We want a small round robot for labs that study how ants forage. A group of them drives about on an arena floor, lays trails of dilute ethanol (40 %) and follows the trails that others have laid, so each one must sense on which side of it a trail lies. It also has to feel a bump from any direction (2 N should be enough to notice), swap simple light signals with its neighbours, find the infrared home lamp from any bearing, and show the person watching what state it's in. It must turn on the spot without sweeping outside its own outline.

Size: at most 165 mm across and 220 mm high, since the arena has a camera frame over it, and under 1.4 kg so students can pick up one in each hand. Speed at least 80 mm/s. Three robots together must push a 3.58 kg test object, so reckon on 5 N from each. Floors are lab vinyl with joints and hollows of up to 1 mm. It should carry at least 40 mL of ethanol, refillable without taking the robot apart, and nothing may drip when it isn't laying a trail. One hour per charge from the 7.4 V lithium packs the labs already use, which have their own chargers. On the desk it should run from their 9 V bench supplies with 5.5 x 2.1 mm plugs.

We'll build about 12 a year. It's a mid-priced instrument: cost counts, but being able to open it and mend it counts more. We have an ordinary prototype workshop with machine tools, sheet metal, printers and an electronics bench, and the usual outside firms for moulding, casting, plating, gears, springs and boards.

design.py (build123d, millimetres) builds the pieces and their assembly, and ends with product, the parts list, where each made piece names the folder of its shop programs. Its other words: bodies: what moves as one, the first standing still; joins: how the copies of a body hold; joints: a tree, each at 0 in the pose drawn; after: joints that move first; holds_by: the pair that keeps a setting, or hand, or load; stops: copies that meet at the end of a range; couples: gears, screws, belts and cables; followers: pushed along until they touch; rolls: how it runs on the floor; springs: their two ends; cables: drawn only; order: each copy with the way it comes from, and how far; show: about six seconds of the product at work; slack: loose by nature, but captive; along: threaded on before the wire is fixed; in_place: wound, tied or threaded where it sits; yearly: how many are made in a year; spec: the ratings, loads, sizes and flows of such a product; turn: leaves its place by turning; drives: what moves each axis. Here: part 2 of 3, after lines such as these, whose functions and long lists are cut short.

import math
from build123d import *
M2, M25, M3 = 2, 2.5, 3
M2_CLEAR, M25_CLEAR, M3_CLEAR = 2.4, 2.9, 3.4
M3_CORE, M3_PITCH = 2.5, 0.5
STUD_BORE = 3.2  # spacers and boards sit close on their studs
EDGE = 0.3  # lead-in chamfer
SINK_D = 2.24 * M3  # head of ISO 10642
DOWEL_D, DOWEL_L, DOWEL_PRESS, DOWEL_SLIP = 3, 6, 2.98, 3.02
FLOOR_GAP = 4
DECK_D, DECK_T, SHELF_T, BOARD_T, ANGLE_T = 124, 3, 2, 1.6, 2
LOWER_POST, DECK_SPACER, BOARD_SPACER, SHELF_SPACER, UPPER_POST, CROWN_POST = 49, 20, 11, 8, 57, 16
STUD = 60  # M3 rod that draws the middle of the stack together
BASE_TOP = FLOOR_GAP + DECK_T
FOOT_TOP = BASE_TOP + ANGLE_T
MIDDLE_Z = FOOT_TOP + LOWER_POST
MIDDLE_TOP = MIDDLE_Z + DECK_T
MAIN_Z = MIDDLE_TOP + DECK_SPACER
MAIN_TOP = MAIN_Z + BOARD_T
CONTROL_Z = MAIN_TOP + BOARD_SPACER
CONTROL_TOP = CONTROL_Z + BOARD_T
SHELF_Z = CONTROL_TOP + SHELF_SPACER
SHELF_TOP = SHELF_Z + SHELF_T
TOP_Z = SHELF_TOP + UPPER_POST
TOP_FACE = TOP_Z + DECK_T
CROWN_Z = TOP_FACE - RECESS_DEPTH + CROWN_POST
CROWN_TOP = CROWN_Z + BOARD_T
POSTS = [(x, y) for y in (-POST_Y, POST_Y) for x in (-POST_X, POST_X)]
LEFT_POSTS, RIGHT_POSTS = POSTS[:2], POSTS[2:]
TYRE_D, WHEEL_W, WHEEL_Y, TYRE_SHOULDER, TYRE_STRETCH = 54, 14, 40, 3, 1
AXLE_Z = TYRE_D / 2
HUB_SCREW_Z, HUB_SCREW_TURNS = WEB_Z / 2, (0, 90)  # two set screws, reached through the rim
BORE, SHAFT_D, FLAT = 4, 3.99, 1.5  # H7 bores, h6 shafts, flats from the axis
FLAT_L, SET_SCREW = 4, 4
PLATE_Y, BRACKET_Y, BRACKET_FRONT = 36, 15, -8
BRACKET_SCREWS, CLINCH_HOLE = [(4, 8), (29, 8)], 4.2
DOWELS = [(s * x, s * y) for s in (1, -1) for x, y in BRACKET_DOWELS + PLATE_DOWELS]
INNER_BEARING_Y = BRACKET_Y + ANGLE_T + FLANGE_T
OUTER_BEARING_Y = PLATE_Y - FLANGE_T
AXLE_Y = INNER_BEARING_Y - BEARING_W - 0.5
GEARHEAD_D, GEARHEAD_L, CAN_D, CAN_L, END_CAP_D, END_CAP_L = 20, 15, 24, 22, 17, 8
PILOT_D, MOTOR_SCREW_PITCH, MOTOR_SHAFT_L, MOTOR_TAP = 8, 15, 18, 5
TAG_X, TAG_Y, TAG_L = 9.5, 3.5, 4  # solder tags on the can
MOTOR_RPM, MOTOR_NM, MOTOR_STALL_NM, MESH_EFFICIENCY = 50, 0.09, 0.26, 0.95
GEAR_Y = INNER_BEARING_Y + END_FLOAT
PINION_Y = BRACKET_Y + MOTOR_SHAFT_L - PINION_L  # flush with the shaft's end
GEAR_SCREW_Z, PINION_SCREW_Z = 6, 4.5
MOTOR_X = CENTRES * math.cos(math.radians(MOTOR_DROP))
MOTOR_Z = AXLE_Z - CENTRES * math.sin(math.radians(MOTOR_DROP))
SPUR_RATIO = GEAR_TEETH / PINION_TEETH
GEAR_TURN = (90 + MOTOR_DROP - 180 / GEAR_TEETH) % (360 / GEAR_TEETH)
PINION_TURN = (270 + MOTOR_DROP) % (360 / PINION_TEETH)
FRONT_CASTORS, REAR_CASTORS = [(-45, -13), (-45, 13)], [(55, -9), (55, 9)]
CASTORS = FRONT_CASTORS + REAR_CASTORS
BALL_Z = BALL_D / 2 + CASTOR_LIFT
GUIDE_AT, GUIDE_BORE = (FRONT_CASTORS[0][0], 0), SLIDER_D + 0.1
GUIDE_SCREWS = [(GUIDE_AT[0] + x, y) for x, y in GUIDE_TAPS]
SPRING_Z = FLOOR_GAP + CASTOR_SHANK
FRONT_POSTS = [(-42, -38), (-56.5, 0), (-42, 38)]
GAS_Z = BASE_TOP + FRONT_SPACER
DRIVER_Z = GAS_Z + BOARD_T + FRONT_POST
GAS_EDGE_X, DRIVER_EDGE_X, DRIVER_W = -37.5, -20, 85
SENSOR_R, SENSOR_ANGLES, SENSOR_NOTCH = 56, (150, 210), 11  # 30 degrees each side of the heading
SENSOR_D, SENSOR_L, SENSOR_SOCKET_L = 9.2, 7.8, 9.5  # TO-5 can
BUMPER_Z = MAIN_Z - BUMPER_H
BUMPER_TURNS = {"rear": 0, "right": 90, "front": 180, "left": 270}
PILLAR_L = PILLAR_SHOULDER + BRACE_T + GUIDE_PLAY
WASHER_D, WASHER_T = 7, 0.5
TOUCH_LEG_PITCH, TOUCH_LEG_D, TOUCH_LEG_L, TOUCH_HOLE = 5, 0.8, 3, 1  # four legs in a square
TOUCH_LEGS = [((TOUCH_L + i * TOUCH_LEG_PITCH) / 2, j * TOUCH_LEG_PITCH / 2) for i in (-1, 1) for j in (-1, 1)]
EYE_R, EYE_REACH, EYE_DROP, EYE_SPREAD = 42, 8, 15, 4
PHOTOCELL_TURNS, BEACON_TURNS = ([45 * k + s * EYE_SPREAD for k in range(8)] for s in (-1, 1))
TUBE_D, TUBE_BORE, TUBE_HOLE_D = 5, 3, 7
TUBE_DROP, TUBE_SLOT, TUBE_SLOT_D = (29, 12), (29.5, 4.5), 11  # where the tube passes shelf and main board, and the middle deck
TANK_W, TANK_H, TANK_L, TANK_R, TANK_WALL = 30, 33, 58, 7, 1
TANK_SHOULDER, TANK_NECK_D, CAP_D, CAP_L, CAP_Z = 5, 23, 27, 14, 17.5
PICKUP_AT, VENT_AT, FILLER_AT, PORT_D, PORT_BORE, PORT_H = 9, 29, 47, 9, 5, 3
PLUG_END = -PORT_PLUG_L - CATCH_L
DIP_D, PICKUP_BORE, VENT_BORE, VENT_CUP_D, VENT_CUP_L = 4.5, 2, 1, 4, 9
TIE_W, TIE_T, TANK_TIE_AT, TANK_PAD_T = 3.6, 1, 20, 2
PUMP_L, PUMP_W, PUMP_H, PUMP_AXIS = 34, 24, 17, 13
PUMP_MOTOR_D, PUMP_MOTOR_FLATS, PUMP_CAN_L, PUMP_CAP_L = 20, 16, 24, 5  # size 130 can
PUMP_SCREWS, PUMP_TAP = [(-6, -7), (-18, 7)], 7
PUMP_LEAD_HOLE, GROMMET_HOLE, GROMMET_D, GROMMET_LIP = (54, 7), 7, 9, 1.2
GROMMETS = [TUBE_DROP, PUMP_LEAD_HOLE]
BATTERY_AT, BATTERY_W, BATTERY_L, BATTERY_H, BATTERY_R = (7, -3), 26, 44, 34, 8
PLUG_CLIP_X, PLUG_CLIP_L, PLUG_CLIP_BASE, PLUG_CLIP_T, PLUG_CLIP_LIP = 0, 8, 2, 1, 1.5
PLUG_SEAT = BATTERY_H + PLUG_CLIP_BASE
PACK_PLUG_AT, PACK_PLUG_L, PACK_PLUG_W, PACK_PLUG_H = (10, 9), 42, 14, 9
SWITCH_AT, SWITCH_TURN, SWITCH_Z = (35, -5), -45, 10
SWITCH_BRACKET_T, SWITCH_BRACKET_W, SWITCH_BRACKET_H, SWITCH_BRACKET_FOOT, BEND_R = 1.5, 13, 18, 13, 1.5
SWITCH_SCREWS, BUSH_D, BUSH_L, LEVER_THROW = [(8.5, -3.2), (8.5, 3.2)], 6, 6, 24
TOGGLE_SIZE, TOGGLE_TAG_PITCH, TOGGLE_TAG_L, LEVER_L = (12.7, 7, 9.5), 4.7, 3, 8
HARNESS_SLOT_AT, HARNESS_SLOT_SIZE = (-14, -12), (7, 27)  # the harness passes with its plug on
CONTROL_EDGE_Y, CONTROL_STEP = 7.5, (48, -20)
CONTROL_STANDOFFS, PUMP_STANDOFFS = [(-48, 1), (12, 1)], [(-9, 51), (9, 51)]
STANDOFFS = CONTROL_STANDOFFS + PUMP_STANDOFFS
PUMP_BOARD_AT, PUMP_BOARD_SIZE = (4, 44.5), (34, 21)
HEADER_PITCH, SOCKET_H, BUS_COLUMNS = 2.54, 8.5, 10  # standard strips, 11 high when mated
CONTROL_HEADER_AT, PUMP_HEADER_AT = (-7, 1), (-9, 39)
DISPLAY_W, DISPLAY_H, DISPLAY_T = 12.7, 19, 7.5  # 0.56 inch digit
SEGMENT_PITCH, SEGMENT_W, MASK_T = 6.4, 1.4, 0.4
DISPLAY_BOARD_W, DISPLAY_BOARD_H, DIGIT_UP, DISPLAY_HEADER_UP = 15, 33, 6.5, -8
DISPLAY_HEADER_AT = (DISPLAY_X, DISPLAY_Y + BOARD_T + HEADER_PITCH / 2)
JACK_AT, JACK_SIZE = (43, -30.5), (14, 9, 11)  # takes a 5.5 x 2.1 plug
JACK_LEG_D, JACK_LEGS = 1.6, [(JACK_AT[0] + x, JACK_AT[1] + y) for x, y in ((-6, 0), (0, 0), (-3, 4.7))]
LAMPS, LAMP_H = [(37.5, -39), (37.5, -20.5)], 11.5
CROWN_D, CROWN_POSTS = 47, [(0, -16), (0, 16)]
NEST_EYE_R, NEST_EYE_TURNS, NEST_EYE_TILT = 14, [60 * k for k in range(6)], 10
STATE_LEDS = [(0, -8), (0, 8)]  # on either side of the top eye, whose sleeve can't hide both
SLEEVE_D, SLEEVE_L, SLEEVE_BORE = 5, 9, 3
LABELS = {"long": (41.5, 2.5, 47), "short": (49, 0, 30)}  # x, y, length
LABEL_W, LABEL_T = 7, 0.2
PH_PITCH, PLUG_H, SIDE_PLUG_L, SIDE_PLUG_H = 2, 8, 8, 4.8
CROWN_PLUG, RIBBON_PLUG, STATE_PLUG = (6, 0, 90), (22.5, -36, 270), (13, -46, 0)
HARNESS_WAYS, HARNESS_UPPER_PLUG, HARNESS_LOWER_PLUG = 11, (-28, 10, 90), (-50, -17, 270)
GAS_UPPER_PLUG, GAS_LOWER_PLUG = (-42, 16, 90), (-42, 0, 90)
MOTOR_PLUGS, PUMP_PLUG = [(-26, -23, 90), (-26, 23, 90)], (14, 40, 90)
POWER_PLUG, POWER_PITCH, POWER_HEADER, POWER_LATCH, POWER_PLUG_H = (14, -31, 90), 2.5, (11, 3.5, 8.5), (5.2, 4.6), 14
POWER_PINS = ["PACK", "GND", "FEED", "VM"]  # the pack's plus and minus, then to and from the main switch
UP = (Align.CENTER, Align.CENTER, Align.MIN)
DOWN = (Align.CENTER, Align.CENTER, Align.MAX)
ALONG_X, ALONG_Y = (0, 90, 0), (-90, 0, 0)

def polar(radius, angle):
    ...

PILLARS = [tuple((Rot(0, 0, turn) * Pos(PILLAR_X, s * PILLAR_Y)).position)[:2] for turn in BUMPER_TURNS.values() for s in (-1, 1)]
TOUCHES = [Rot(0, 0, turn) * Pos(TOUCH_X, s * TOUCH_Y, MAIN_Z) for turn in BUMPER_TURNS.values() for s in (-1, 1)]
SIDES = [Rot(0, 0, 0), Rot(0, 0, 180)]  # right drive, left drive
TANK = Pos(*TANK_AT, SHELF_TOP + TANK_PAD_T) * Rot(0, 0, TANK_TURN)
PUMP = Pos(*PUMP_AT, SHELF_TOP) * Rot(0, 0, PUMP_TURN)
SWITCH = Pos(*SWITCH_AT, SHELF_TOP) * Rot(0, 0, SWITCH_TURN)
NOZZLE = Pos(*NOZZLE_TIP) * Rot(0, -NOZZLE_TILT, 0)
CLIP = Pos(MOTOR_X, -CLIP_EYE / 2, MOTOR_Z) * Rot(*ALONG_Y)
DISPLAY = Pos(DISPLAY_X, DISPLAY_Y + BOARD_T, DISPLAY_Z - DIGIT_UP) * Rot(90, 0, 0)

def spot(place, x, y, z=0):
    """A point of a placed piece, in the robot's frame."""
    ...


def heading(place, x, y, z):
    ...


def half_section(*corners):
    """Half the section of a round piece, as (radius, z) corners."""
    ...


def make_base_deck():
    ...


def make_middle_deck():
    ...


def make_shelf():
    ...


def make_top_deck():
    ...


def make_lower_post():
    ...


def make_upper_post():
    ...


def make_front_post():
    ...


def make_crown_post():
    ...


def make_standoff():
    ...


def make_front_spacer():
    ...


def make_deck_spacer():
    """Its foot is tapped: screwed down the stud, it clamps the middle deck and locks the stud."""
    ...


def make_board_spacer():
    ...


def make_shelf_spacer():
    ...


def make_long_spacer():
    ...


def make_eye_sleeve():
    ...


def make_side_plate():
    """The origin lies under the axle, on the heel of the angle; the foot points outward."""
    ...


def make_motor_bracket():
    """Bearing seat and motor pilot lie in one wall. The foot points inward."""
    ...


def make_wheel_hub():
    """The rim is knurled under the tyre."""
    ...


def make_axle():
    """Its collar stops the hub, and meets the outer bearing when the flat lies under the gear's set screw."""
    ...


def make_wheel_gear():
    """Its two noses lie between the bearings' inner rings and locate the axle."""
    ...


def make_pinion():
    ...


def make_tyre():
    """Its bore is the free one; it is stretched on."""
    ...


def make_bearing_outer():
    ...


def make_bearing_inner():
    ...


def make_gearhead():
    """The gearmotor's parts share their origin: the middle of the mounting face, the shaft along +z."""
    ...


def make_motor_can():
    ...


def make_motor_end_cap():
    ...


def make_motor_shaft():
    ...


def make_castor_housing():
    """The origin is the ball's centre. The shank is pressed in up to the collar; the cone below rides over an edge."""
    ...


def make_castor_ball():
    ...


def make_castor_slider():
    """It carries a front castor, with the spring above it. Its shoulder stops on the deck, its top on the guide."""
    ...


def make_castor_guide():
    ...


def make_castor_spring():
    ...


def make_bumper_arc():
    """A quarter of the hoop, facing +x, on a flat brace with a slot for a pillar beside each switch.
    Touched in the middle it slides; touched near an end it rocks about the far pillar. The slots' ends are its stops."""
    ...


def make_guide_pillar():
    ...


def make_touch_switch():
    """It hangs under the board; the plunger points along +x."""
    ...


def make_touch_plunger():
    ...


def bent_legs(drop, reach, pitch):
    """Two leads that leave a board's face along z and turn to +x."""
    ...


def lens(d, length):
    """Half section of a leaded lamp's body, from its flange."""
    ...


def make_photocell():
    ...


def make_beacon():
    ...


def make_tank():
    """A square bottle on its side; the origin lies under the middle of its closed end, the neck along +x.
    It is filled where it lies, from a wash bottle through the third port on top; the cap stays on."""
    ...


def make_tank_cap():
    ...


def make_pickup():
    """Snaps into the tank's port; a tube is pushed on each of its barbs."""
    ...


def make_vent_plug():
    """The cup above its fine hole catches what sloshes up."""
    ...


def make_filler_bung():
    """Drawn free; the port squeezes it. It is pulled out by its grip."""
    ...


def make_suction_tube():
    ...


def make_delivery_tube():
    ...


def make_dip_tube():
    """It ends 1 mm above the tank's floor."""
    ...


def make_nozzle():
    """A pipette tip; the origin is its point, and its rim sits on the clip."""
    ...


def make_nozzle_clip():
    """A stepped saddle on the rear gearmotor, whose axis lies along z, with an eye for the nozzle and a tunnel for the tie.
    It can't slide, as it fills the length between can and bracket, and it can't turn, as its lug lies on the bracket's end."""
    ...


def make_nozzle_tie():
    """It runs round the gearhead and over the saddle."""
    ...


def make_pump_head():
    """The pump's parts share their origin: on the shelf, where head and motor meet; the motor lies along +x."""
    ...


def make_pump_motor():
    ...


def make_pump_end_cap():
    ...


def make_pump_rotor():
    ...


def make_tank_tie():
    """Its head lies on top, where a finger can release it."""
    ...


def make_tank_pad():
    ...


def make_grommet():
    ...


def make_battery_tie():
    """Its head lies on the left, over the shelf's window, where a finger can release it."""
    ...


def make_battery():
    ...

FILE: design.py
def make_plug_clip():
    """The pack's plug slides out of it to the rear, and is parted outside the robot for the charger."""
    with BuildPart() as clip:
        with BuildSketch(Plane.YZ) as section:
            Rectangle(PACK_PLUG_W + 2 * PLUG_CLIP_T, PLUG_CLIP_BASE + PACK_PLUG_H + PLUG_CLIP_T, align=(Align.CENTER, Align.MIN))
            fillet(section.vertices().group_by(Axis.Y)[-1], PLUG_CLIP_T)
            with Locations((0, PLUG_CLIP_BASE)):
                Rectangle(PACK_PLUG_W, PACK_PLUG_H, align=(Align.CENTER, Align.MIN), mode=Mode.SUBTRACT)
                Rectangle(PACK_PLUG_W - 2 * PLUG_CLIP_LIP, 2 * PACK_PLUG_H, align=(Align.CENTER, Align.MIN), mode=Mode.SUBTRACT)
        extrude(amount=PLUG_CLIP_L / 2, both=True)
    return clip.part


def make_pack_plug():
    """A two-pole plug and socket, mated and latched."""
    with BuildPart() as plug:
        Box(PACK_PLUG_L / 2, PACK_PLUG_W, PACK_PLUG_H, align=(Align.MAX, Align.CENTER, Align.MIN))
        Box(PACK_PLUG_L / 2, PACK_PLUG_W - 1.5, PACK_PLUG_H - 1, align=(Align.MIN, Align.CENTER, Align.MIN))
        with Locations((4, 0, PACK_PLUG_H - 1)):
            Box(12, 4, 2.5, align=UP)
    return plug.part


def make_switch_bracket():
    """The origin lies under the switch's face; the foot points along +x."""
    t = SWITCH_BRACKET_T
    with BuildPart() as bracket:
        with BuildSketch(Plane.XZ) as section:
            Polygon((-t, 0), (SWITCH_BRACKET_FOOT, 0), (SWITCH_BRACKET_FOOT, t), (0, t),
                    (0, SWITCH_BRACKET_H), (-t, SWITCH_BRACKET_H), align=None)
            fillet(section.vertices().sort_by_distance((0, t))[0], BEND_R)
            fillet(section.vertices().sort_by_distance((-t, 0))[0], BEND_R + t)
        extrude(amount=SWITCH_BRACKET_W / 2, both=True)
        fillet(bracket.edges().filter_by(Axis.X).group_by(Axis.Z)[-1] + bracket.edges().filter_by(Axis.Z).group_by(Axis.X)[-1], 2)
        with Locations(*SWITCH_SCREWS):
            Hole(M2_CLEAR / 2)
        with Locations(Plane.YZ), Locations((0, SWITCH_Z)):
            Hole(BUSH_D / 2 + 0.1)
    return bracket.part


def make_main_switch():
    """A small toggle switch; the panel's face is z = 0."""
    with BuildPart() as switch:
        with Locations((0, 0, -SWITCH_BRACKET_T)):
            Box(*TOGGLE_SIZE, align=DOWN)
            Cylinder(BUSH_D / 2, BUSH_L + SWITCH_BRACKET_T, align=UP)
        with Locations((0, 0, -SWITCH_BRACKET_T - TOGGLE_SIZE[2])), GridLocations(TOGGLE_TAG_PITCH, 0, 2, 1):
            Box(0.8, 2, TOGGLE_TAG_L, align=DOWN)
        with Locations((0, 0, BUSH_L - 2)):
            Sphere(1.55, mode=Mode.SUBTRACT)
            Cone(1.1, 1.6, 2, align=UP, mode=Mode.SUBTRACT)
    return switch.part


def make_switch_lever():
    with BuildPart() as lever:
        Sphere(1.5)
        Cone(0.8, 1.2, LEVER_L, align=UP)
    return lever.part


def nut(d, flats, height):
    with BuildPart() as piece:
        with BuildSketch():
            RegularPolygon(flats / 2, 6, major_radius=False)
        extrude(amount=height)
        Hole(d / 2)
    return piece.part


def make_switch_nut():
    return nut(BUSH_D, 8, 1.6)


# Boards, bare


def make_main_board():
    with BuildPart() as board:
        Cylinder(DECK_D / 2, BOARD_T, align=UP)
        with Locations(*POSTS, *STANDOFFS):
            Hole(STUD_BORE / 2)
        with Locations(TUBE_DROP):
            Hole(TUBE_HOLE_D / 2)
        with Locations(*(spot(touch, *leg)[:2] for touch in TOUCHES for leg in TOUCH_LEGS)):
            Hole(TOUCH_HOLE / 2)
    return board.part


def make_control_board():
    with BuildPart() as board:
        with BuildSketch() as outline:
            Circle(DECK_D / 2)
            with Locations((0, CONTROL_EDGE_Y)):
                Rectangle(2 * DECK_D, DECK_D, align=(Align.CENTER, Align.MIN), mode=Mode.SUBTRACT)
            with Locations(CONTROL_STEP):
                Rectangle(DECK_D, DECK_D, align=Align.MIN, mode=Mode.SUBTRACT)
            fillet(outline.vertices(), 1)
        extrude(amount=BOARD_T)
        with Locations(*LEFT_POSTS, *CONTROL_STANDOFFS):
            Hole(STUD_BORE / 2)
        with Locations(*JACK_LEGS):
            Hole(JACK_LEG_D / 2)
    return board.part


def front_board(edge_x, width):
    with BuildPart() as board:
        with BuildSketch():
            Circle(DECK_D / 2)
            with Locations((edge_x, 0)):
                Rectangle(DECK_D, width, align=(Align.MAX, Align.CENTER), mode=Mode.INTERSECT)
        extrude(amount=BOARD_T)
        fillet(board.edges().filter_by(Axis.Z).group_by(Axis.X)[-1], 1)
        with Locations(*FRONT_POSTS):
            Hole(STUD_BORE / 2)
    return board.part


def make_gas_board():
    return front_board(GAS_EDGE_X, DRIVER_W)


def make_driver_board():
    return front_board(DRIVER_EDGE_X, DRIVER_W)


def make_pump_board():
    with BuildPart() as board:
        with BuildSketch(), Locations(PUMP_BOARD_AT):
            RectangleRounded(*PUMP_BOARD_SIZE, 1)
        extrude(amount=BOARD_T)
        with Locations(*PUMP_STANDOFFS):
            Hole(STUD_BORE / 2)
    return board.part


def make_display_board():
    with BuildPart() as board:
        with BuildSketch():
            RectangleRounded(DISPLAY_BOARD_W, DISPLAY_BOARD_H, 1)
        extrude(amount=BOARD_T)
    return board.part


def make_crown_board():
    with BuildPart() as board:
        Cylinder(CROWN_D / 2, BOARD_T, align=UP)
        with Locations(*CROWN_POSTS):
            Hole(STUD_BORE / 2)
    return board.part


# Bought parts on the boards; each stands on z = 0


def segments():
    """The seven bars of the digit and its point, on the back of the mask."""
    with BuildSketch(Plane.XY.offset(DISPLAY_T - MASK_T)) as bars:
        with Locations(Rot(0, 0, -6)):
            with GridLocations(0, SEGMENT_PITCH, 1, 3):
                SlotOverall(SEGMENT_PITCH - 1, SEGMENT_W)
            with GridLocations(SEGMENT_PITCH, SEGMENT_PITCH, 2, 2):
                SlotOverall(SEGMENT_PITCH - 0.8, SEGMENT_W, rotation=90)
        with Locations((4.4, -6.8)):
            Circle(0.8)
    return bars.sketch


def make_display_body():
    with BuildPart() as body:
        Box(DISPLAY_W, DISPLAY_H, DISPLAY_T - MASK_T, align=UP)
        with Locations((0, 0, DISPLAY_T - MASK_T)):
            Box(DISPLAY_W - 2, DISPLAY_H - 2, 1, align=DOWN, mode=Mode.SUBTRACT)
    return body.part


def make_display_diffuser():
    with BuildPart() as diffuser:
        with Locations((0, 0, DISPLAY_T - MASK_T)):
            Box(DISPLAY_W - 2, DISPLAY_H - 2, 1, align=DOWN)
        extrude(segments(), MASK_T)
    return diffuser.part


def make_display_mask():
    with BuildPart() as mask:
        with Locations((0, 0, DISPLAY_T)):
            Box(DISPLAY_W, DISPLAY_H, MASK_T, align=DOWN)
        extrude(segments(), MASK_T, mode=Mode.SUBTRACT)
    return mask.part


def make_supply_jack():
    with BuildPart() as jack:
        Box(*JACK_SIZE, align=UP)
        fillet(jack.edges().filter_by(Axis.X).group_by(Axis.Z)[-1], 1)
        with Locations((JACK_SIZE[0] / 2, 0, 6.5)):
            Cylinder(3.15, 10, rotation=ALONG_X, align=DOWN, mode=Mode.SUBTRACT)
        with Locations((JACK_SIZE[0] / 2 - 1, 0, 6.5)):
            Cylinder(1, 10, rotation=ALONG_X, align=DOWN)
    return jack.part


def make_lamp():
    with BuildPart() as lamp:
        revolve(Pos(0, 0, LAMP_H - 8.6) * lens(5, 8.6), Axis.Z)
        with GridLocations(HEADER_PITCH, 0, 2, 1):
            Box(0.6, 0.6, LAMP_H - 8.6, align=UP)
    return lamp.part


def make_state_led():
    """Three colours and a common leg."""
    with BuildPart() as led:
        revolve(Pos(0, 0, LAMP_H - 8.6) * lens(5, 8.6), Axis.Z)
        with GridLocations(HEADER_PITCH / 2, 0, 4, 1):
            Box(0.5, 0.5, LAMP_H - 8.6, align=UP)
    return led.part


def make_rim_eye():
    nose = Pos(5, 0, 2.2) * Rot(0, 90 - NEST_EYE_TILT, 0)
    with BuildPart() as eye:
        add(bent_legs(2.2, 5.5, HEADER_PITCH))
        revolve(nose * lens(3, 5.2), Axis(nose))
    return eye.part


def make_top_eye():
    """Its leads run down through the sleeve, and its flange sits on it."""
    with BuildPart() as eye:
        revolve(Pos(0, 0, SLEEVE_L) * lens(3, 4.2), Axis.Z)
        with GridLocations(2.2, 0, 2, 1):
            Box(0.6, 0.6, SLEEVE_L, align=UP)
    return eye.part


def make_sensor_socket():
    with BuildPart() as socket:
        Cylinder(SENSOR_D / 2, SENSOR_SOCKET_L, align=UP)
        with Locations((0, 0, SENSOR_SOCKET_L)), PolarLocations(HEADER_PITCH, 4):
            Hole(0.3, 6)
    return socket.part


def make_gas_sensor():
    with BuildPart() as sensor:
        Cylinder(SENSOR_D / 2 - 0.5, SENSOR_L, align=UP)
        fillet(sensor.edges().sort_by(Axis.Z)[-1], 0.5)
        Cylinder(SENSOR_D / 2, 0.6, align=UP)
        with Locations((0, 0, SENSOR_L)), PolarLocations(2, 6):
            Hole(0.5, 1)
        with PolarLocations(HEADER_PITCH, 4):
            Cylinder(0.3, 5, align=DOWN)
    return sensor.part


def top_plug(ways):
    """A top-entry header with its keyed housing plugged in; the pin row lies along x."""
    with BuildPart() as plug:
        Box(PH_PITCH * (ways + 1), 2.25 * PH_PITCH, PLUG_H - PH_PITCH, align=UP)
        Box(PH_PITCH * ways + 0.8, 1.5 * PH_PITCH, PLUG_H, align=UP)
        Box(PH_PITCH, PH_PITCH, PLUG_H - 1, align=(Align.CENTER, Align.MIN, Align.MIN))
    return plug.part


def make_harness_plug():
    return top_plug(HARNESS_WAYS)


def make_nine_way_plug():
    return top_plug(9)


def make_four_way_plug():
    return top_plug(4)


def make_power_plug():
    """A top-entry header with its keyed housing plugged in; the latch lies toward -y."""
    with BuildPart() as plug:
        Box(*POWER_HEADER, align=UP)
        Box(*POWER_LATCH, POWER_HEADER[2], align=(Align.CENTER, Align.MAX, Align.MIN))
        Box(len(POWER_PINS) * POWER_PITCH, 3, POWER_PLUG_H, align=UP)
        Box(POWER_PITCH, POWER_LATCH[1] - 1, POWER_PLUG_H - 1, align=(Align.CENTER, Align.MAX, Align.MIN))
    return plug.part


def make_side_plug():
    """A two-way side-entry header with its keyed housing; the wires leave toward -y."""
    with BuildPart() as plug:
        with Locations((0, 1.4)):
            Box(3 * PH_PITCH, SIDE_PLUG_L - 0.6, SIDE_PLUG_H, align=(Align.CENTER, Align.MAX, Align.MIN))
        with Locations((0, 0, SIDE_PLUG_H / 2)):
            Box(2 * PH_PITCH + 0.8, SIDE_PLUG_L, 3, align=(Align.CENTER, Align.MAX, Align.CENTER))
    return plug.part


def socket_strip(columns, rows):
    with BuildPart() as socket:
        Box(columns * HEADER_PITCH, rows * HEADER_PITCH, SOCKET_H, align=UP)
        with Locations((0, 0, SOCKET_H)), GridLocations(HEADER_PITCH, HEADER_PITCH, columns, rows):
            Box(0.6, 0.6, 5.5, align=DOWN, mode=Mode.SUBTRACT)
    return socket.part


def pin_strip(columns, rows):
    """The mate of a socket strip, as plugged in."""
    with BuildPart() as pins:
        with Locations((0, 0, SOCKET_H)):
            Box(columns * HEADER_PITCH, rows * HEADER_PITCH, BOARD_SPACER - SOCKET_H, align=UP)
            with GridLocations(HEADER_PITCH, HEADER_PITCH, columns, rows):
                Box(0.64, 0.64, 5, align=DOWN)
    return pins.part


def make_bus_socket():
    return socket_strip(BUS_COLUMNS, 2)


def make_bus_header():
    return pin_strip(BUS_COLUMNS, 2)


def make_pump_socket():
    return socket_strip(2, 2)


def make_pump_header():
    return pin_strip(2, 2)


def make_display_socket():
    return socket_strip(5, 1)


def make_display_header():
    return pin_strip(5, 1)


def label(length):
    with BuildPart() as tape:
        Box(LABEL_W, length, LABEL_T, align=UP)
    return tape.part


# Standard fasteners


def screw(d, length, head_d, head_h, recess):
    with BuildPart() as piece:
        Cylinder(head_d / 2, head_h, align=UP)
        fillet(piece.edges().sort_by(Axis.Z)[-1], head_h * (0.55 if recess == "cross" else 0.85))
        Cylinder(d / 2, length, align=DOWN)
        chamfer(piece.edges().sort_by(Axis.Z)[0], 0.12 * d)
        with BuildSketch(Plane.XY.offset(head_h)):
            if recess == "cross":
                Rectangle(d, d / 5)
                Rectangle(d / 5, d)
            else:
                RegularPolygon(1, 6, major_radius=False)
        extrude(amount=-0.6 * head_h, mode=Mode.SUBTRACT)
    return piece.part


def pan_screw(d, length):
    """ISO 7045"""
    return screw(d, length, *{M2: (4, 1.6), M25: (5, 2.1), M3: (5.6, 2.4)}[d], "cross")


def button_screw(length):
    """ISO 7380, M3"""
    return screw(M3, length, 5.7, 1.65, "socket")


def sunk_screw(length):
    """ISO 10642, M3; the origin is the top of its head."""
    with BuildPart() as piece:
        revolve(half_section((0, 0), (SINK_D / 2, 0), (M3 / 2, (M3 - SINK_D) / 2), (M3 / 2, -length), (0, -length)), Axis.Z)
        chamfer(piece.edges().sort_by(Axis.Z)[0], 0.36)
        with BuildSketch():
            RegularPolygon(1, 6, major_radius=False)
        extrude(amount=-1.1, mode=Mode.SUBTRACT)
    return piece.part


def make_dowel():
    with BuildPart() as pin:
        Cylinder(DOWEL_D / 2, DOWEL_L, align=UP)
        chamfer(pin.edges().filter_by(GeomType.CIRCLE), EDGE)
    return pin.part


def make_set_screw():
    with BuildPart() as piece:
        Cylinder(M3 / 2, SET_SCREW, align=DOWN)
        chamfer(piece.edges().sort_by(Axis.Z)[0], 0.36)
        with BuildSketch():
            RegularPolygon(0.75, 6, major_radius=False)
        extrude(amount=-1.5, mode=Mode.SUBTRACT)
    return piece.part


def make_clinch_nut():
    with BuildPart() as piece:
        Cylinder(3.15, 1.5, align=UP)
        Cylinder(CLINCH_HOLE / 2, 0.9, align=DOWN)
        Hole(M3 / 2)
    return piece.part


def make_stud():
    with BuildPart() as rod:
        Cylinder(M3 / 2, STUD, align=DOWN)
    return rod.part


def make_washer():
    with BuildPart() as washer:
        Cylinder(WASHER_D / 2, WASHER_T, align=UP)
        Hole(STUD_BORE / 2)
    return washer.part


# Places


def on_axis(x, y, z, turn=0):
    """A piece's z along +y and its x upward, then turned about its own axis."""
    return Plane((x, y, z), x_dir=(0, 0, 1), z_dir=(0, 1, 0)).location * Rot(0, 0, turn)


def on_axle(y):
    return on_axis(0, y, AXLE_Z, GEAR_TURN)


def on_shaft(y):
    return on_axis(MOTOR_X, y, MOTOR_Z, PINION_TURN)


def standing(z, x, y, turn=0):
    return Pos(x, y, z) * Rot(0, 0, turn)


def hanging(z, x, y, turn=0):
    return standing(z, x, y, turn) * Rot(180, 0, 0)


def radial(z, tip, turn=0):
    """A set screw whose point stands this far from the axis."""
    return Rot(0, 0, turn) * Pos(tip + SET_SCREW, 0, z) * Rot(*ALONG_X)


MOTORS = [side * on_axis(MOTOR_X, BRACKET_Y, MOTOR_Z) for side in SIDES]
BEARINGS = [side * place for side in SIDES for place in (on_axle(INNER_BEARING_Y) * Rot(180, 0, 0), on_axle(OUTER_BEARING_Y))]
SET_SCREWS = [side * place for side in SIDES for place in (
    on_shaft(PINION_Y) * radial(PINION_SCREW_Z, FLAT), on_axle(GEAR_Y) * radial(GEAR_SCREW_Z, FLAT),
    *(on_axle(WHEEL_Y) * radial(HUB_SCREW_Z, tip, turn) for tip, turn in zip((FLAT, SHAFT_D / 2), HUB_SCREW_TURNS)))]
SWITCH_FACE = SWITCH * Pos(0, 0, SWITCH_Z) * Rot(*ALONG_X)
LEVER = SWITCH_FACE * Pos(0, 0, BUSH_L - 2) * Rot(0, LEVER_THROW / 2, 0)
NINE_WAYS = [hanging(CROWN_Z, *CROWN_PLUG), standing(CONTROL_TOP, *RIBBON_PLUG)]
HARNESS_PLUGS = [hanging(MAIN_Z, *HARNESS_UPPER_PLUG), hanging(DRIVER_Z, *HARNESS_LOWER_PLUG)]
FOUR_WAYS = [hanging(DRIVER_Z, *GAS_UPPER_PLUG), standing(GAS_Z + BOARD_T, *GAS_LOWER_PLUG), standing(CONTROL_TOP, *STATE_PLUG)]
POWER = standing(CONTROL_TOP, *POWER_PLUG)
SIDE_PLUGS = [*(standing(DRIVER_Z, *p) * Rot(0, 180, 0) for p in MOTOR_PLUGS), standing(CONTROL_TOP, *PUMP_PLUG)]

if __name__ == "__main__":
    lower_post, upper_post, front_post, crown_post = make_lower_post(), make_upper_post(), make_front_post(), make_crown_post()
    front_spacer, deck_spacer, board_spacer = make_front_spacer(), make_deck_spacer(), make_board_spacer()
    shelf_spacer, long_spacer, standoff = make_shelf_spacer(), make_long_spacer(), make_standoff()
    side_plate, motor_bracket, hub, tyre, axle = make_side_plate(), make_motor_bracket(), make_wheel_hub(), make_tyre(), make_axle()
    gear, pinion, outer_ring, inner_ring = make_wheel_gear(), make_pinion(), make_bearing_outer(), make_bearing_inner()
    gearhead, can, end_cap, shaft = make_gearhead(), make_motor_can(), make_motor_end_cap(), make_motor_shaft()
    castor, ball, arc, pillar = make_castor_housing(), make_castor_ball(), make_bumper_arc(), make_guide_pillar()
    touch, plunger, photocell, beacon = make_touch_switch(), make_touch_plunger(), make_photocell(), make_beacon()
    state_led = make_state_led()
    socket, sensor, lamp, rim_eye, grommet = make_sensor_socket(), make_gas_sensor(), make_lamp(), make_rim_eye(), make_grommet()
    nine_way, four_way, harness_plug, side_plug = make_nine_way_plug(), make_four_way_plug(), make_harness_plug(), make_side_plug()
    slider, spring, dowel, sunk_8, sunk_25 = make_castor_slider(), make_castor_spring(), make_dowel(), sunk_screw(8), sunk_screw(25)
    set_screw, stud, washer, clinch_nut, m2_nut = make_set_screw(), make_stud(), make_washer(), make_clinch_nut(), nut(M2, 4, 1.6)
    m2x6, m25x5, m3x8, m3x10 = pan_screw(M2, 6), pan_screw(M25, 5), pan_screw(M3, 8), pan_screw(M3, 10)
    button_6, button_8, button_12 = (button_screw(length) for length in (6, 8, 12))
    assembly = Compound(children=[
        Pos(0, 0, FLOOR_GAP) * make_base_deck(),  # Base deck-1
        *[Pos(*p, BALL_Z) * castor for p in CASTORS],  # Castor housing
        *[Pos(*p, BALL_Z) * ball for p in CASTORS],  # Castor ball
        *[standing(FLOOR_GAP, *p) * slider for p in FRONT_CASTORS],  # Castor slider
        *[standing(SPRING_Z, *p) * spring for p in FRONT_CASTORS],  # Castor spring
        standing(BASE_TOP, *GUIDE_AT) * make_castor_guide(),  # Castor guide-1
        *[hanging(FLOOR_GAP, *p) * sunk_8 for p in GUIDE_SCREWS],  # Castor screw
        *[standing(FLOOR_GAP, *p) * dowel for p in DOWELS],  # Dowel
        *[side * Pos(0, BRACKET_Y + ANGLE_T, BASE_TOP) * motor_bracket for side in SIDES],  # Motor bracket
        *[side * standing(FOOT_TOP, *p) * clinch_nut for side in SIDES for p in BRACKET_SCREWS],  # Clinch nut
        *[side * hanging(FLOOR_GAP, *p) * button_8 for side in SIDES for p in BRACKET_SCREWS],  # Bracket screw
        *[side * Pos(0, PLATE_Y, BASE_TOP) * side_plate for side in SIDES],  # Side plate
        *[place * outer_ring for place in BEARINGS],  # Bearing outer
        *[place * inner_ring for place in BEARINGS],  # Bearing inner
        *[place * gearhead for place in MOTORS],  # Gearhead
        *[place * can for place in MOTORS],  # Motor can
        *[place * end_cap for place in MOTORS],  # Motor end cap
        *[side * on_shaft(BRACKET_Y) * shaft for side in SIDES],  # Motor shaft
        *[place * Pos(0, s * MOTOR_SCREW_PITCH / 2, ANGLE_T) * m25x5 for place in MOTORS for s in (-1, 1)],  # Motor screw
        *[side * on_shaft(PINION_Y) * pinion for side in SIDES],  # Pinion
        *[side * on_axle(GEAR_Y) * gear for side in SIDES],  # Wheel gear
        *[side * on_axle(AXLE_Y) * axle for side in SIDES],  # Axle
        *[side * on_axle(WHEEL_Y) * hub for side in SIDES],  # Wheel hub
        *[side * on_axle(WHEEL_Y) * tyre for side in SIDES],  # Tyre
        *[place * set_screw for place in SET_SCREWS],  # Set screw
        *[standing(FOOT_TOP, *p) * lower_post for p in POSTS],  # Lower post
        *[hanging(FLOOR_GAP, *p) * button_12 for p in POSTS],  # Post screw
        *[standing(BASE_TOP, *p) * front_spacer for p in FRONT_POSTS],  # Front spacer
        Pos(0, 0, GAS_Z) * make_gas_board(),  # Gas board-1
        *[hanging(GAS_Z, *polar(SENSOR_R, turn)) * socket for turn in SENSOR_ANGLES],  # Sensor socket
        *[hanging(GAS_Z - SENSOR_SOCKET_L, *polar(SENSOR_R, turn)) * sensor for turn in SENSOR_ANGLES],  # Alcohol sensor
        *[standing(GAS_Z + BOARD_T, *p) * front_post for p in FRONT_POSTS],  # Front post
        *[hanging(FLOOR_GAP, *p) * sunk_25 for p in FRONT_POSTS],  # Front screw
        Pos(0, 0, DRIVER_Z) * make_driver_board(),  # Driver board-1
        *[standing(DRIVER_Z + BOARD_T, *p) * m3x8 for p in FRONT_POSTS],  # Driver screw
        CLIP * make_nozzle_clip(),  # Nozzle clip-1
        CLIP * make_nozzle_tie(),  # Nozzle tie-1
        NOZZLE * make_nozzle(),  # Nozzle-1
        *[standing((MIDDLE_Z + SHELF_TOP + STUD) / 2, *p) * stud for p in POSTS],  # Stud
        Pos(0, 0, MIDDLE_Z) * make_middle_deck(),  # Middle deck-1
        *[standing(MIDDLE_TOP, *p) * pillar for p in PILLARS],  # Guide pillar
        *[hanging(MIDDLE_Z, *p) * m3x8 for p in PILLARS],  # Pillar screw
        *[standing(BUMPER_Z, 0, 0, turn) * arc for turn in BUMPER_TURNS.values()],  # Bumper arc
        *[standing(MIDDLE_TOP + PILLAR_L, *p) * washer for p in PILLARS],  # Washer
        *[standing(MIDDLE_TOP + PILLAR_L + WASHER_T, *p) * button_6 for p in PILLARS],  # Guide screw
        *[standing(MIDDLE_TOP, *p) * deck_spacer for p in POSTS],  # Deck spacer
        Pos(0, 0, MAIN_Z) * make_main_board(),  # Main board-1
        *[place * touch for place in TOUCHES],  # Touch switch
        *[place * plunger for place in TOUCHES],  # Touch plunger
        *[hanging(MAIN_Z, *polar(EYE_R, turn), turn) * photocell for turn in PHOTOCELL_TURNS],  # Photocell
        *[hanging(MAIN_Z, *polar(EYE_R, turn), turn) * beacon for turn in BEACON_TURNS],  # Blue LED
        *[standing(MAIN_TOP, *p) * standoff for p in STANDOFFS],  # Standoff
        *[hanging(MAIN_Z, *p) * button_6 for p in STANDOFFS],  # Standoff screw
        *[standing(CONTROL_TOP, *p) * button_6 for p in STANDOFFS],  # Standoff screw
        standing(MAIN_TOP, *CONTROL_HEADER_AT) * make_bus_socket(),  # Bus socket-1
        standing(MAIN_TOP, *CONTROL_HEADER_AT) * make_bus_header(),  # Bus header-1
        standing(MAIN_TOP, *PUMP_HEADER_AT) * make_pump_socket(),  # Pump socket-1
        standing(MAIN_TOP, *PUMP_HEADER_AT) * make_pump_header(),  # Pump header-1
        *[standing(MAIN_TOP, *p) * board_spacer for p in LEFT_POSTS],  # Board spacer
        *[standing(CONTROL_TOP, *p) * shelf_spacer for p in LEFT_POSTS],  # Shelf spacer
        *[standing(MAIN_TOP, *p) * long_spacer for p in RIGHT_POSTS],  # Long spacer
        Pos(0, 0, CONTROL_Z) * make_control_board(),  # Control board-1
        Pos(0, 0, CONTROL_Z) * make_pump_board(),  # Pump board-1
        standing(CONTROL_TOP, *JACK_AT) * make_supply_jack(),  # Supply jack-1
        *[standing(CONTROL_TOP, *p) * lamp for p in LAMPS],  # Green LED
        standing(CONTROL_TOP, *DISPLAY_HEADER_AT) * make_display_socket(),  # Display socket-1
        standing(CONTROL_TOP, *DISPLAY_HEADER_AT) * make_display_header(),  # Display header-1
        DISPLAY * make_display_board(),  # Display board-1
        DISPLAY * Pos(0, DIGIT_UP, BOARD_T) * make_display_body(),  # Display body-1
        DISPLAY * Pos(0, DIGIT_UP, BOARD_T) * make_display_diffuser(),  # Display diffuser-1
        DISPLAY * Pos(0, DIGIT_UP, BOARD_T) * make_display_mask(),  # Display mask-1
        *[place * nine_way for place in NINE_WAYS],  # Nine-way plug
        *[place * four_way for place in FOUR_WAYS],  # Four-way plug
        *[place * harness_plug for place in HARNESS_PLUGS],  # Harness plug
        POWER * make_power_plug(),  # Power plug-1
        *[place * side_plug for place in SIDE_PLUGS],  # Side plug
        Pos(0, 0, SHELF_Z) * make_shelf(),  # Shelf-1

        *[standing(SHELF_Z, *p) * grommet for p in GROMMETS],  # Grommet
        TANK * make_tank(),  # Tank-1
        TANK * Pos(TANK_L + TANK_SHOULDER, 0, CAP_Z) * Rot(*ALONG_X) * make_tank_cap(),  # Tank cap-1
        TANK * Pos(PICKUP_AT, 0, TANK_H + PORT_H) * make_pickup(),  # Pickup-1
        TANK * Pos(PICKUP_AT, 0, TANK_H + PORT_H + PLUG_END) * make_dip_tube(),  # Dip tube-1
        TANK * Pos(VENT_AT, 0, TANK_H + PORT_H) * make_vent_plug(),  # Vent plug-1
        TANK * Pos(FILLER_AT, 0, TANK_H + PORT_H) * make_filler_bung(),  # Filler bung-1
        TANK * Pos(TANK_L / 2, 0) * make_tank_pad(),  # Tank pad-1
        TANK * Pos(TANK_TIE_AT, 0) * make_tank_tie(),  # Tank tie-1
        PUMP * make_pump_head(),  # Pump head-1
        PUMP * make_pump_motor(),  # Pump motor-1
        PUMP * make_pump_end_cap(),  # Pump end cap-1
        PUMP * make_pump_rotor(),  # Pump rotor-1
        *[PUMP * hanging(-SHELF_T, *p) * m3x8 for p in PUMP_SCREWS],  # Pump screw
        Pos(0, 0, 0) * make_suction_tube(),  # Suction tube-1
        Pos(0, 0, 0) * make_delivery_tube(),  # Delivery tube-1
        standing(SHELF_TOP, *BATTERY_AT) * make_battery(),  # Battery-1
        standing(SHELF_TOP + BATTERY_H, PLUG_CLIP_X, PACK_PLUG_AT[1]) * make_plug_clip(),  # Plug clip-1
        standing(SHELF_TOP + PLUG_SEAT, *PACK_PLUG_AT) * make_pack_plug(),  # Pack plug-1
        standing(SHELF_TOP, *BATTERY_AT) * make_battery_tie(),  # Battery tie-1
        SWITCH * make_switch_bracket(),  # Switch bracket-1
        *[SWITCH * standing(SWITCH_BRACKET_T, *p) * m2x6 for p in SWITCH_SCREWS],  # Switch screw
        *[SWITCH * hanging(-SHELF_T, *p) * m2_nut for p in SWITCH_SCREWS],  # Nut
        SWITCH_FACE * make_main_switch(),  # Main switch-1
        LEVER * make_switch_lever(),  # Switch lever-1
        SWITCH_FACE * make_switch_nut(),  # Switch nut-1
        *[standing(SHELF_TOP, *p) * upper_post for p in POSTS],  # Upper post
        Pos(0, 0, TOP_Z) * make_top_deck(),  # Top deck-1
        *[standing(TOP_FACE, *p) * m3x10 for p in POSTS],  # Top screw
        standing(TOP_FACE, *LABELS["long"][:2]) * label(LABELS["long"][2]),  # Long label-1
        standing(TOP_FACE, *LABELS["short"][:2]) * label(LABELS["short"][2]),  # Short label-1
        *[standing(CROWN_Z - CROWN_POST, *p) * crown_post for p in CROWN_POSTS],  # Crown post
        *[hanging(TOP_Z, *p) * m3x8 for p in CROWN_POSTS],  # Crown screw
        *[standing(CROWN_TOP, *p) * m3x8 for p in CROWN_POSTS],  # Crown screw
        Pos(0, 0, CROWN_Z) * make_crown_board(),  # Crown board-1
        *[standing(CROWN_TOP, *polar(NEST_EYE_R, turn), turn) * rim_eye for turn in NEST_EYE_TURNS],  # Rim eye
        *[standing(CROWN_TOP, *p) * state_led for p in STATE_LEDS],  # State LED
        Pos(0, 0, CROWN_TOP) * make_eye_sleeve(),  # Eye sleeve-1
        Pos(0, 0, CROWN_TOP) * make_top_eye(),  # Top eye-1
    ])


# The product


def made(folder, material, finish):
    return {"folder": folder, "material": material, "finish": finish}


def bought(name, finish, material, grams, **more):
    return {"bought": name, "finish": finish, "material": material, "grams": grams, **more}


def thread(d, pitch, start, end, male=False):
    return {"male": male, "d": d, "pitch": pitch, "from": start, "to": end}


def copies(name, *numbers):
    return [f"{name}-{n}" for n in numbers]


def every(name, count):
    return copies(name, *range(1, count + 1))


ABOVE, BELOW = (0, 0, 1), (0, 0, -1)


def put(names, way=None, travel=30):
    step = {"put": [names] if isinstance(names, str) else names}
    return {**step, "from": way, "travel": travel} if way else step


def group(name, first, *steps):
    return {"group": name, "steps": [put(first), *steps]}


def set_screws(n):
    """Those of one drive, each with the way it comes from: the pinion's, the gear's and the hub's two."""
    return [(f"Set screw-{k + 1}", heading(SET_SCREWS[k], 0, 0, 1)) for k in range(4 * n - 4, 4 * n)]


def frame_steps(n, side):
    """Motor unit and side plate of one side, each built aside, set on its dowels and screwed down."""
    out, back = heading(SIDES[n - 1], 0, 1, 0), heading(SIDES[n - 1], 0, -1, 0)
    pair, posts = (2 * n - 1, 2 * n), (5 - 2 * n, 6 - 2 * n)
    return [
        group(f"{side} motor", f"Motor bracket-{n}", put(copies("Clinch nut", *pair), ABOVE, 10),
              put([f"Bearing outer-{2 * n - 1}", f"Bearing inner-{2 * n - 1}"], out, 10),
              put([f"{part}-{n}" for part in ("Gearhead", "Motor can", "Motor end cap", "Motor shaft")], back),
              put(copies("Motor screw", *pair), out), put(f"Pinion-{n}", out), put(*set_screws(n)[0])),
        put(f"@{side} motor", ABOVE, 40), put(copies("Bracket screw", *pair), BELOW),
        group(f"{side} plate", f"Side plate-{n}", put([f"Bearing outer-{2 * n}", f"Bearing inner-{2 * n}"], back, 10)),
        put(f"@{side} plate", ABOVE, 40), put(copies("Lower post", *posts), ABOVE, 60), put(copies("Post screw", *posts), BELOW),
    ]


def wheel_steps(n, side):
    """One hand holds the gear between the bearings; the other pushes the axle through, up to its collar."""
    out, back, screws = heading(SIDES[n - 1], 0, 1, 0), heading(SIDES[n - 1], 0, -1, 0), set_screws(n)
    return [
        group(f"{side} wheel", f"Wheel hub-{n}", put(f"Axle-{n}", back, 20), put(*screws[2]), put(*screws[3]), put(f"Tyre-{n}", out, 20)),
        {"put": [f"Wheel gear-{n}"], "path": [heading(SIDES[n - 1], -1, 0, 0.2), (0, 0, 40)]},
        put(f"@{side} wheel", out, 50), put(*screws[1]),
    ]


def lead(d, colour, first, start, *middle, last, end):
    """A wire that leaves one terminal along start, runs through the middle points and enters the other along end."""
    points = [Vector(p) for p in (first, *middle, last)]
    ways = [start, *(tuple(((c - b).normalized() + (b - a).normalized()).normalized()) for a, b, c in zip(points, points[1:], points[2:])), end]
    return {"d": d, "finish": f"{colour} plastic", "through": [["frame", tuple(p), way] for p, way in zip(points, ways)]}


RAINBOW = ("brown", "red", "orange", "yellow", "green", "blue", "purple", "grey", "white")
POLES = (("red", -1), ("black", 1))
REAR, FRONT = (1, 0, 0), (-1, 0, 0)
PACK_PLUG_Z = SHELF_TOP + PLUG_SEAT + PACK_PLUG_H / 2
PACK_PLUG_ENDS = (PACK_PLUG_AT[0] - PACK_PLUG_L / 2, PACK_PLUG_AT[0] + PACK_PLUG_L / 2)


def ribbon():
    """It falls beside the pack and lies over the shelf to its socket in the window."""
    return [lead(1, colour, spot(NINE_WAYS[0], k * PH_PITCH, 0, PLUG_H), BELOW,
                 (9.5, 1.6 * k - 1, 167.2), (16, 1.2 * k - 4, 161.5), (22.5, 1.05 * k - 9, 145), (24.5 + 0.75 * k, 0.75 * k - 11, 119),
                 (25.3 + 1.05 * k, -14.5, 110), (25.3 + 1.05 * k, -20, 107.2), (24 + 0.6 * k, -32.5 - 2 * k, 106.8),
                 last=spot(NINE_WAYS[1], k * PH_PITCH, 0, PLUG_H), end=BELOW) for k, colour in enumerate(RAINBOW, -4)]


def state_leads():
    """They fall past the pack's left end to their own plug in the shelf's window."""
    return [lead(1, colour, (11 + 1.6 * k, -12.5, CROWN_Z), BELOW,
                 *((12 + 1.3 * k, y, z) for y, z in ((-11.5, 163.7), (-26, 152), (-38, 130), (-44.5, 114))),
                 last=spot(FOUR_WAYS[2], (k - 1.5) * PH_PITCH, 0, PLUG_H), end=BELOW) for k, colour in enumerate(("black", "red", "green", "blue"))]


def drive_harness():
    """Its loop on the middle deck lets the main board stand clear of the studs, 70 mm above that deck, while it is plugged in."""
    x, y = HARNESS_SLOT_AT
    return [lead(1, colour, spot(HARNESS_PLUGS[0], k * PH_PITCH, 0, PLUG_H), BELOW, (-22, 1.6 * k + 10.5, 66.5),
                 *((4 + dx, dy, 65.5) for dx, dy in (polar(1.05 * k - y, turn) for turn in (90, 45, 0, -45, -90))),
                 (x + 6, y - 1.05 * k, 65.5), (x, y - 1.05 * k, 59.5), (x, y - 1.05 * k, 48), (x - 8, y - 1.05 * k, 39.5), (-44, -16 - 1.7 * k, 35.5),
                 last=spot(HARNESS_PLUGS[1], k * PH_PITCH, 0, PLUG_H), end=ABOVE)
            for k, colour in enumerate(("red", "red", "black", "black", *RAINBOW[2:]), -(HARNESS_WAYS // 2))]


def sensor_leads():
    return [lead(1, colour, spot(FOUR_WAYS[0], (k - 1.5) * PH_PITCH, 0, PLUG_H), BELOW, (-43.5 + k, 8 + (k - 1.5) * PH_PITCH, 36),
                 last=spot(FOUR_WAYS[1], (k - 1.5) * PH_PITCH, 0, PLUG_H), end=BELOW) for k, colour in enumerate(("red", "black", "yellow", "white"))]


def motor_leads():
    def tag(motor, s):
        return spot(motor, TAG_X, s * TAG_Y, 1 - GEARHEAD_L - CAN_L - TAG_L)

    def socket_of(n, s):
        return spot(SIDE_PLUGS[n], s * PH_PITCH / 2, -SIDE_PLUG_L, SIDE_PLUG_H / 2)

    return [wire for colour, s in (("yellow", -1), ("green", 1)) for wire in (
        lead(1.2, colour, socket_of(0, s), REAR, (8, -23 - s, 45 + s), last=tag(MOTORS[0], s), end=BELOW),
        lead(1.2, colour, socket_of(1, s), REAR, (-12, 23 - s, 42), (-19 - 2 * s, 25 - s, 38.5), last=tag(MOTORS[1], s), end=BELOW))]


def pump_leads():
    return [lead(1.2, colour, spot(PUMP, PUMP_CAN_L + PUMP_CAP_L + 2.5, 7 * s, PUMP_AXIS), heading(PUMP, 1, 0, -1),
                 (55.5 + s, 10 + 2 * s, 112), *((PUMP_LEAD_HOLE[0] + 0.7 * s, PUMP_LEAD_HOLE[1], z) for z in (SHELF_TOP + 1.5, SHELF_Z - 1.5)),
                 (51 + s, 13, 97.5), (36 + s, 34 + s, 97.5),
                 last=spot(SIDE_PLUGS[2], s * PH_PITCH / 2, -SIDE_PLUG_L, SIDE_PLUG_H / 2), end=FRONT) for colour, s in POLES]


def power_pin(name):
    return spot(POWER, (POWER_PINS.index(name) - 1.5) * POWER_PITCH, 0, POWER_PLUG_H)


def pack_pole(end, s):
    """Red lies on the left at both ends of the pack's plug, black on the right."""
    return PACK_PLUG_ENDS[end], PACK_PLUG_AT[1] + 3 * s, PACK_PLUG_Z


def supply_leads():
    """The pack's own leads and the loop behind are long enough to draw the plug out of the robot."""
    sleeve_in, sleeve_out, onward = Vector(40, 13.5, 146), Vector(61.5, 30, 147.5), (0.8, 0.6, 0)
    wires = [lead(4, "black", sleeve_in, onward, last=sleeve_out, end=onward)]
    for (colour, s), pin in zip(POLES, POWER_PINS):
        aside = Vector(-0.5 * s, 0.7 * s, 0)
        wires += [
            lead(1.8, colour, (13, -13 - 1.5 * s, SHELF_TOP + BATTERY_H), ABOVE, (6, -12.5 - 1.5 * s, 146.5), (-12, -9.5 - 1.5 * s, 146.5),
                 (-20.5 - 2 * s, -1 + s, 146), last=pack_pole(0, s), end=REAR),
            lead(1.6, colour, pack_pole(1, s), REAR, last=sleeve_in + aside, end=onward),
            lead(1.6, colour, sleeve_out + aside, (0.5, 0.1, -0.85),
                 *(Vector(p) + aside for p in ((62.5, 28.5, 133), (62, 20.5, 118), (53.5, 4, 112.5), (42, -17.5, 110.5))),
                 (31, -28.5 + 1.3 * s, 112), (20.5, -32.5 + 1.3 * s, 115), last=power_pin(pin), end=BELOW)]
    return wires


def switch_leads():
    tags = -SWITCH_BRACKET_T - TOGGLE_SIZE[2] - TOGGLE_TAG_L / 2
    return [lead(1.6, "red", spot(SWITCH_FACE, s * TOGGLE_TAG_PITCH / 2, 0, tags), heading(SWITCH, -1, 0, 1), (24 - s, 5 + s, 125 + s), (29 - s, -3, 129 + s),
                 (31.5 + 0.6 * s, -14, 123 + 1.2 * s), (21.5 + 0.5 * s, -26 - 1.3 * s, 116.5), last=power_pin(pin), end=BELOW) for s, pin in zip((1, -1), POWER_PINS[2:])]


ACETAL, ALUMINIUM, ANODISED = "acetal (POM)", "aluminium 6063-T6", "black anodised"
BLACK, WHITE, MILKY, GREEN = "black plastic", "white plastic", "#f3ece8 plastic", "#0f6b4a plastic"
GEARMOTOR = "geared DC motor 24 mm, 7.2 V, 100:1, 50 rpm, 0.09 N m, 0.9 A stalled"
MICRO_PUMP = "micro roller pump with DC motor 6 V 0.3 A, 10 mL/min, for ethanol"  # at rest it shuts the line, so the tank can't siphon
BEARING = "flanged ball bearing F684ZZ, 4 x 9 x 4"
CASTOR = "press-fit ball castor, 6 mm steel ball, 9 mm shank"
PUSH_SWITCH = "push switch, right angle, four legs on 5 x 5, 3 mm stroke, makes at 1.2 mm, 0.6 N spring return"
TOGGLE = "miniature toggle switch 6 A, M6 bush"
DIGIT = "seven-segment LED display 0.56 inch, red"
PHOTOTRANSISTOR = "infrared phototransistor 3 mm, TEFT4300, 30 degrees each side"
WHEEL_SIDES = {1: "right", 2: "left"}
WHEEL_SPEED = 6 * MOTOR_RPM / SPUR_RATIO

product = {
    "name": "Ethanol-trail swarm robot",
    "yearly": 12,
    "pieces": {
        "Base deck": made("base_deck", "aluminium 5052-H32", ANODISED),
        "Middle deck": made("middle_deck", "aluminium 5052-H32", ANODISED),
        "Top deck": made("top_deck", "acrylic", BLACK),
        "Shelf": made("shelf", "aluminium 5052-H32", ANODISED),
        **{name: made(name.lower().replace(" ", "_"), ACETAL, WHITE) for name in (
            "Lower post", "Upper post", "Front post", "Crown post", "Front spacer", "Deck spacer",
            "Board spacer", "Shelf spacer", "Long spacer", "Pickup", "Vent plug")},
        "Eye sleeve": made("eye_sleeve", ACETAL, BLACK),
        "Bumper arc": made("bumper_arc", ACETAL, BLACK),
        "Guide pillar": made("guide_pillar", "brass C360", "brass"),
        "Castor slider": made("castor_slider", "brass C360", "brass"),
        "Castor guide": made("castor_guide", "mild steel S235", "blackened steel"),
        "Castor spring": made("castor_spring", "stainless steel 304", "stainless steel"),
        "Standoff": made("standoff", "brass C360", "nickel"),
        "Side plate": made("side_plate", ALUMINIUM, "aluminium"),
        "Motor bracket": made("motor_bracket", ALUMINIUM, "aluminium"),
        "Wheel hub": made("wheel_hub", "aluminium 6061-T6", "aluminium"),
        "Axle": made("axle", "stainless steel 303", "stainless steel"),
        "Wheel gear": made("wheel_gear", "brass C360", "brass"),
        "Pinion": made("pinion", "stainless steel 303", "stainless steel"),
        "Nozzle clip": made("nozzle_clip", "PETG", "clear"),
        "Switch bracket": made("switch_bracket", "aluminium 5052-H32", ANODISED),
        **{f"{name} board": made(f"{name.lower()}_board", "FR4", GREEN) for name in ("Main", "Control", "Driver", "Pump")},
        **{f"{name} board": made(f"{name.lower()}_board", "FR4", "#c98a5e plastic") for name in ("Gas", "Display", "Crown")},
        "Gearhead": bought(GEARMOTOR, "blackened steel", "steel", 30, threads=[
            thread(M25, 0.45, (0, s * MOTOR_SCREW_PITCH / 2, 0), (0, s * MOTOR_SCREW_PITCH / 2, -MOTOR_TAP)) for s in (-1, 1)]),
        "Motor can": bought(GEARMOTOR, "zinc steel", "steel", 56),
        "Motor end cap": bought(GEARMOTOR, BLACK, "PA6", 4),
        "Motor shaft": bought(GEARMOTOR, "steel", "steel", 2.5),
        "Bearing outer": bought(BEARING, "steel", "steel", 1),
        "Bearing inner": bought(BEARING, "steel", "steel", 0.3),  # balls and shields go with the outer ring
        "Tyre": bought("solid rubber tyre 54 x 41 x 14", "black rubber", "rubber NR", 15),
        "Castor housing": bought(CASTOR, "blackened steel", "steel", 2.5),
        "Castor ball": bought(CASTOR, "chrome", "steel", 0.9),
        "Pump head": bought(MICRO_PUMP, "#f0a050 plastic", "PP", 30, threads=[thread(M3, M3_PITCH, (*p, 0), (*p, PUMP_TAP)) for p in PUMP_SCREWS]),
        "Pump motor": bought(MICRO_PUMP, "zinc steel", "steel", 30),
        "Pump end cap": bought(MICRO_PUMP, WHITE, "PA6", 2),
        "Pump rotor": bought(MICRO_PUMP, "steel", "stainless steel 304", 2.5),
        "Tank": bought("square HDPE bottle 50 mL with three ports, filled with 40 % ethanol", MILKY, "HDPE", 56,  # 47 g of it is the filling
                       threads=[thread(TANK_NECK_D, 2, (TANK_L + TANK_SHOULDER, 0, CAP_Z), (TANK_L + TANK_SHOULDER + 10, 0, CAP_Z), male=True)]),
        "Tank cap": bought("screw cap 23 mm with liner", MILKY, "PP", 2.5, threads=[thread(TANK_NECK_D, 2, (0, 0, 0), (0, 0, 11))]),
        "Filler bung": bought("rubber pull bung for a 5 mm hole", "black rubber", "rubber EPDM", 0.4),
        "Suction tube": bought("silicone tube 3 x 5", "clear", "silicone", 1, tube=TUBE_D),
        "Delivery tube": bought("silicone tube 3 x 5", "clear", "silicone", 2.3, tube=TUBE_D),
        "Dip tube": bought("silicone tube 3 x 4.5", "clear", "silicone", 0.3, tube=DIP_D),
        "Nozzle": bought("pipette tip, 1 mm bore", "clear", "PP", 0.2),
        "Nozzle tie": bought("cable tie 3.6 mm, natural", MILKY, "PA6", 0.5, flexible=True),
        "Tank pad": bought("self-adhesive non-slip rubber strip 16 x 2", "black rubber", "rubber EPDM", 1.6),
        "Tank tie": bought("releasable cable tie 3.6 mm, natural", MILKY, "PA6", 0.7, flexible=True),
        "Grommet": bought("rubber grommet 5 x 7 x 2", "black rubber", "rubber EPDM", 0.2),
        "Battery tie": bought("releasable cable tie 3.6 mm, black", BLACK, "PA6", 0.8, flexible=True),
        "Battery": bought("lithium battery pack 7.4 V 1.8 Ah with its own protection circuit and thermistor", BLACK, "plastic", 95),
        "Plug clip": bought("self-adhesive cable clip, 14 mm", BLACK, "PA6", 0.5, flexible=True),
        "Pack plug": bought("two-pole battery plug and socket, Tamiya type, 15 A", WHITE, "PA6", 6),
        "Main switch": bought(TOGGLE, "#8a5a40 plastic", "bakelite", 3.5, threads=[thread(BUSH_D, 0.75, (0, 0, 0), (0, 0, BUSH_L), male=True)]),
        "Switch lever": bought(TOGGLE, "chrome", "brass", 0.25),
        "Switch nut": bought("panel nut M6 x 0.75", "chrome", "brass", 0.3, threads=[thread(BUSH_D, 0.75, (0, 0, 0), (0, 0, 1.6))]),
        "Touch switch": bought(PUSH_SWITCH, BLACK, "PA6", 0.8),
        "Touch plunger": bought(PUSH_SWITCH, "#d8402c plastic", ACETAL, 0.2),
        "Photocell": bought("CdS photocell 5 mm", "#b0583a plastic", "ceramic", 0.2),
        "Blue LED": bought("blue LED 3 mm", "#4060e0 plastic", "plastic", 0.15),
        "Green LED": bought("green LED 5 mm", "#58f020 plastic", "plastic", 0.3),
        "State LED": bought("red, green and blue LED 5 mm, diffused, common cathode", MILKY, "plastic", 0.3),
        "Rim eye": bought(PHOTOTRANSISTOR, BLACK, "plastic", 0.1),
        "Top eye": bought(PHOTOTRANSISTOR, BLACK, "plastic", 0.1),
        "Alcohol sensor": bought("alcohol sensor TGS2620, 5 V 0.21 W", "nickel", "steel", 1.1),
        "Sensor socket": bought("TO-5 socket, raised", BLACK, "PA6", 1.2),
        "Display body": bought(DIGIT, WHITE, "plastic", 2.4),
        "Display diffuser": bought(DIGIT, "#ff8a78 plastic", "plastic", 0.2),
        "Display mask": bought(DIGIT, BLACK, "plastic", 0.1),
        "Supply jack": bought("DC jack 5.5 x 2.1, 3 A", BLACK, "PA6", 2),
        "Nine-way plug": bought("JST PH header and plug, 9 ways, 2 A", WHITE, "PA6", 1.2),
        "Harness plug": bought("JST PH header and plug, 11 ways, 2 A each", WHITE, "PA6", 1.4),
        "Four-way plug": bought("JST PH header and plug, 4 ways, 2 A", WHITE, "PA6", 0.6),
        "Side plug": bought("JST PH side-entry header and plug, 2 ways, 2 A", WHITE, "PA6", 0.4),
        "Power plug": bought("Molex Nano-Fit header and plug, 4 ways, 6.5 A", BLACK, "PA6", 1.3),
        "Bus socket": bought("board connector, socket 2 x 10, 2.54 mm, 3 A", BLACK, "PA6", 1.7),
        "Bus header": bought("board connector, pin header 2 x 10, 2.54 mm, 3 A", BLACK, "PA6", 1.1),
        "Pump socket": bought("board connector, socket 2 x 2, 2.54 mm, 3 A", BLACK, "PA6", 0.3),
        "Pump header": bought("board connector, pin header 2 x 2, 2.54 mm, 3 A", BLACK, "PA6", 0.2),
        "Display socket": bought("board connector, socket 1 x 5, 2.54 mm, 3 A", BLACK, "PA6", 0.4),
        "Display header": bought("board connector, right-angle pin header 1 x 5, 2.54 mm, 3 A", BLACK, "PA6", 0.3),
        "Long label": bought("self-adhesive label tape, blank", WHITE, "PET", 0.09),
        "Short label": bought("self-adhesive label tape, blank", WHITE, "PET", 0.06),
        "Castor screw": {"bought": "ISO10642 M3x8"},
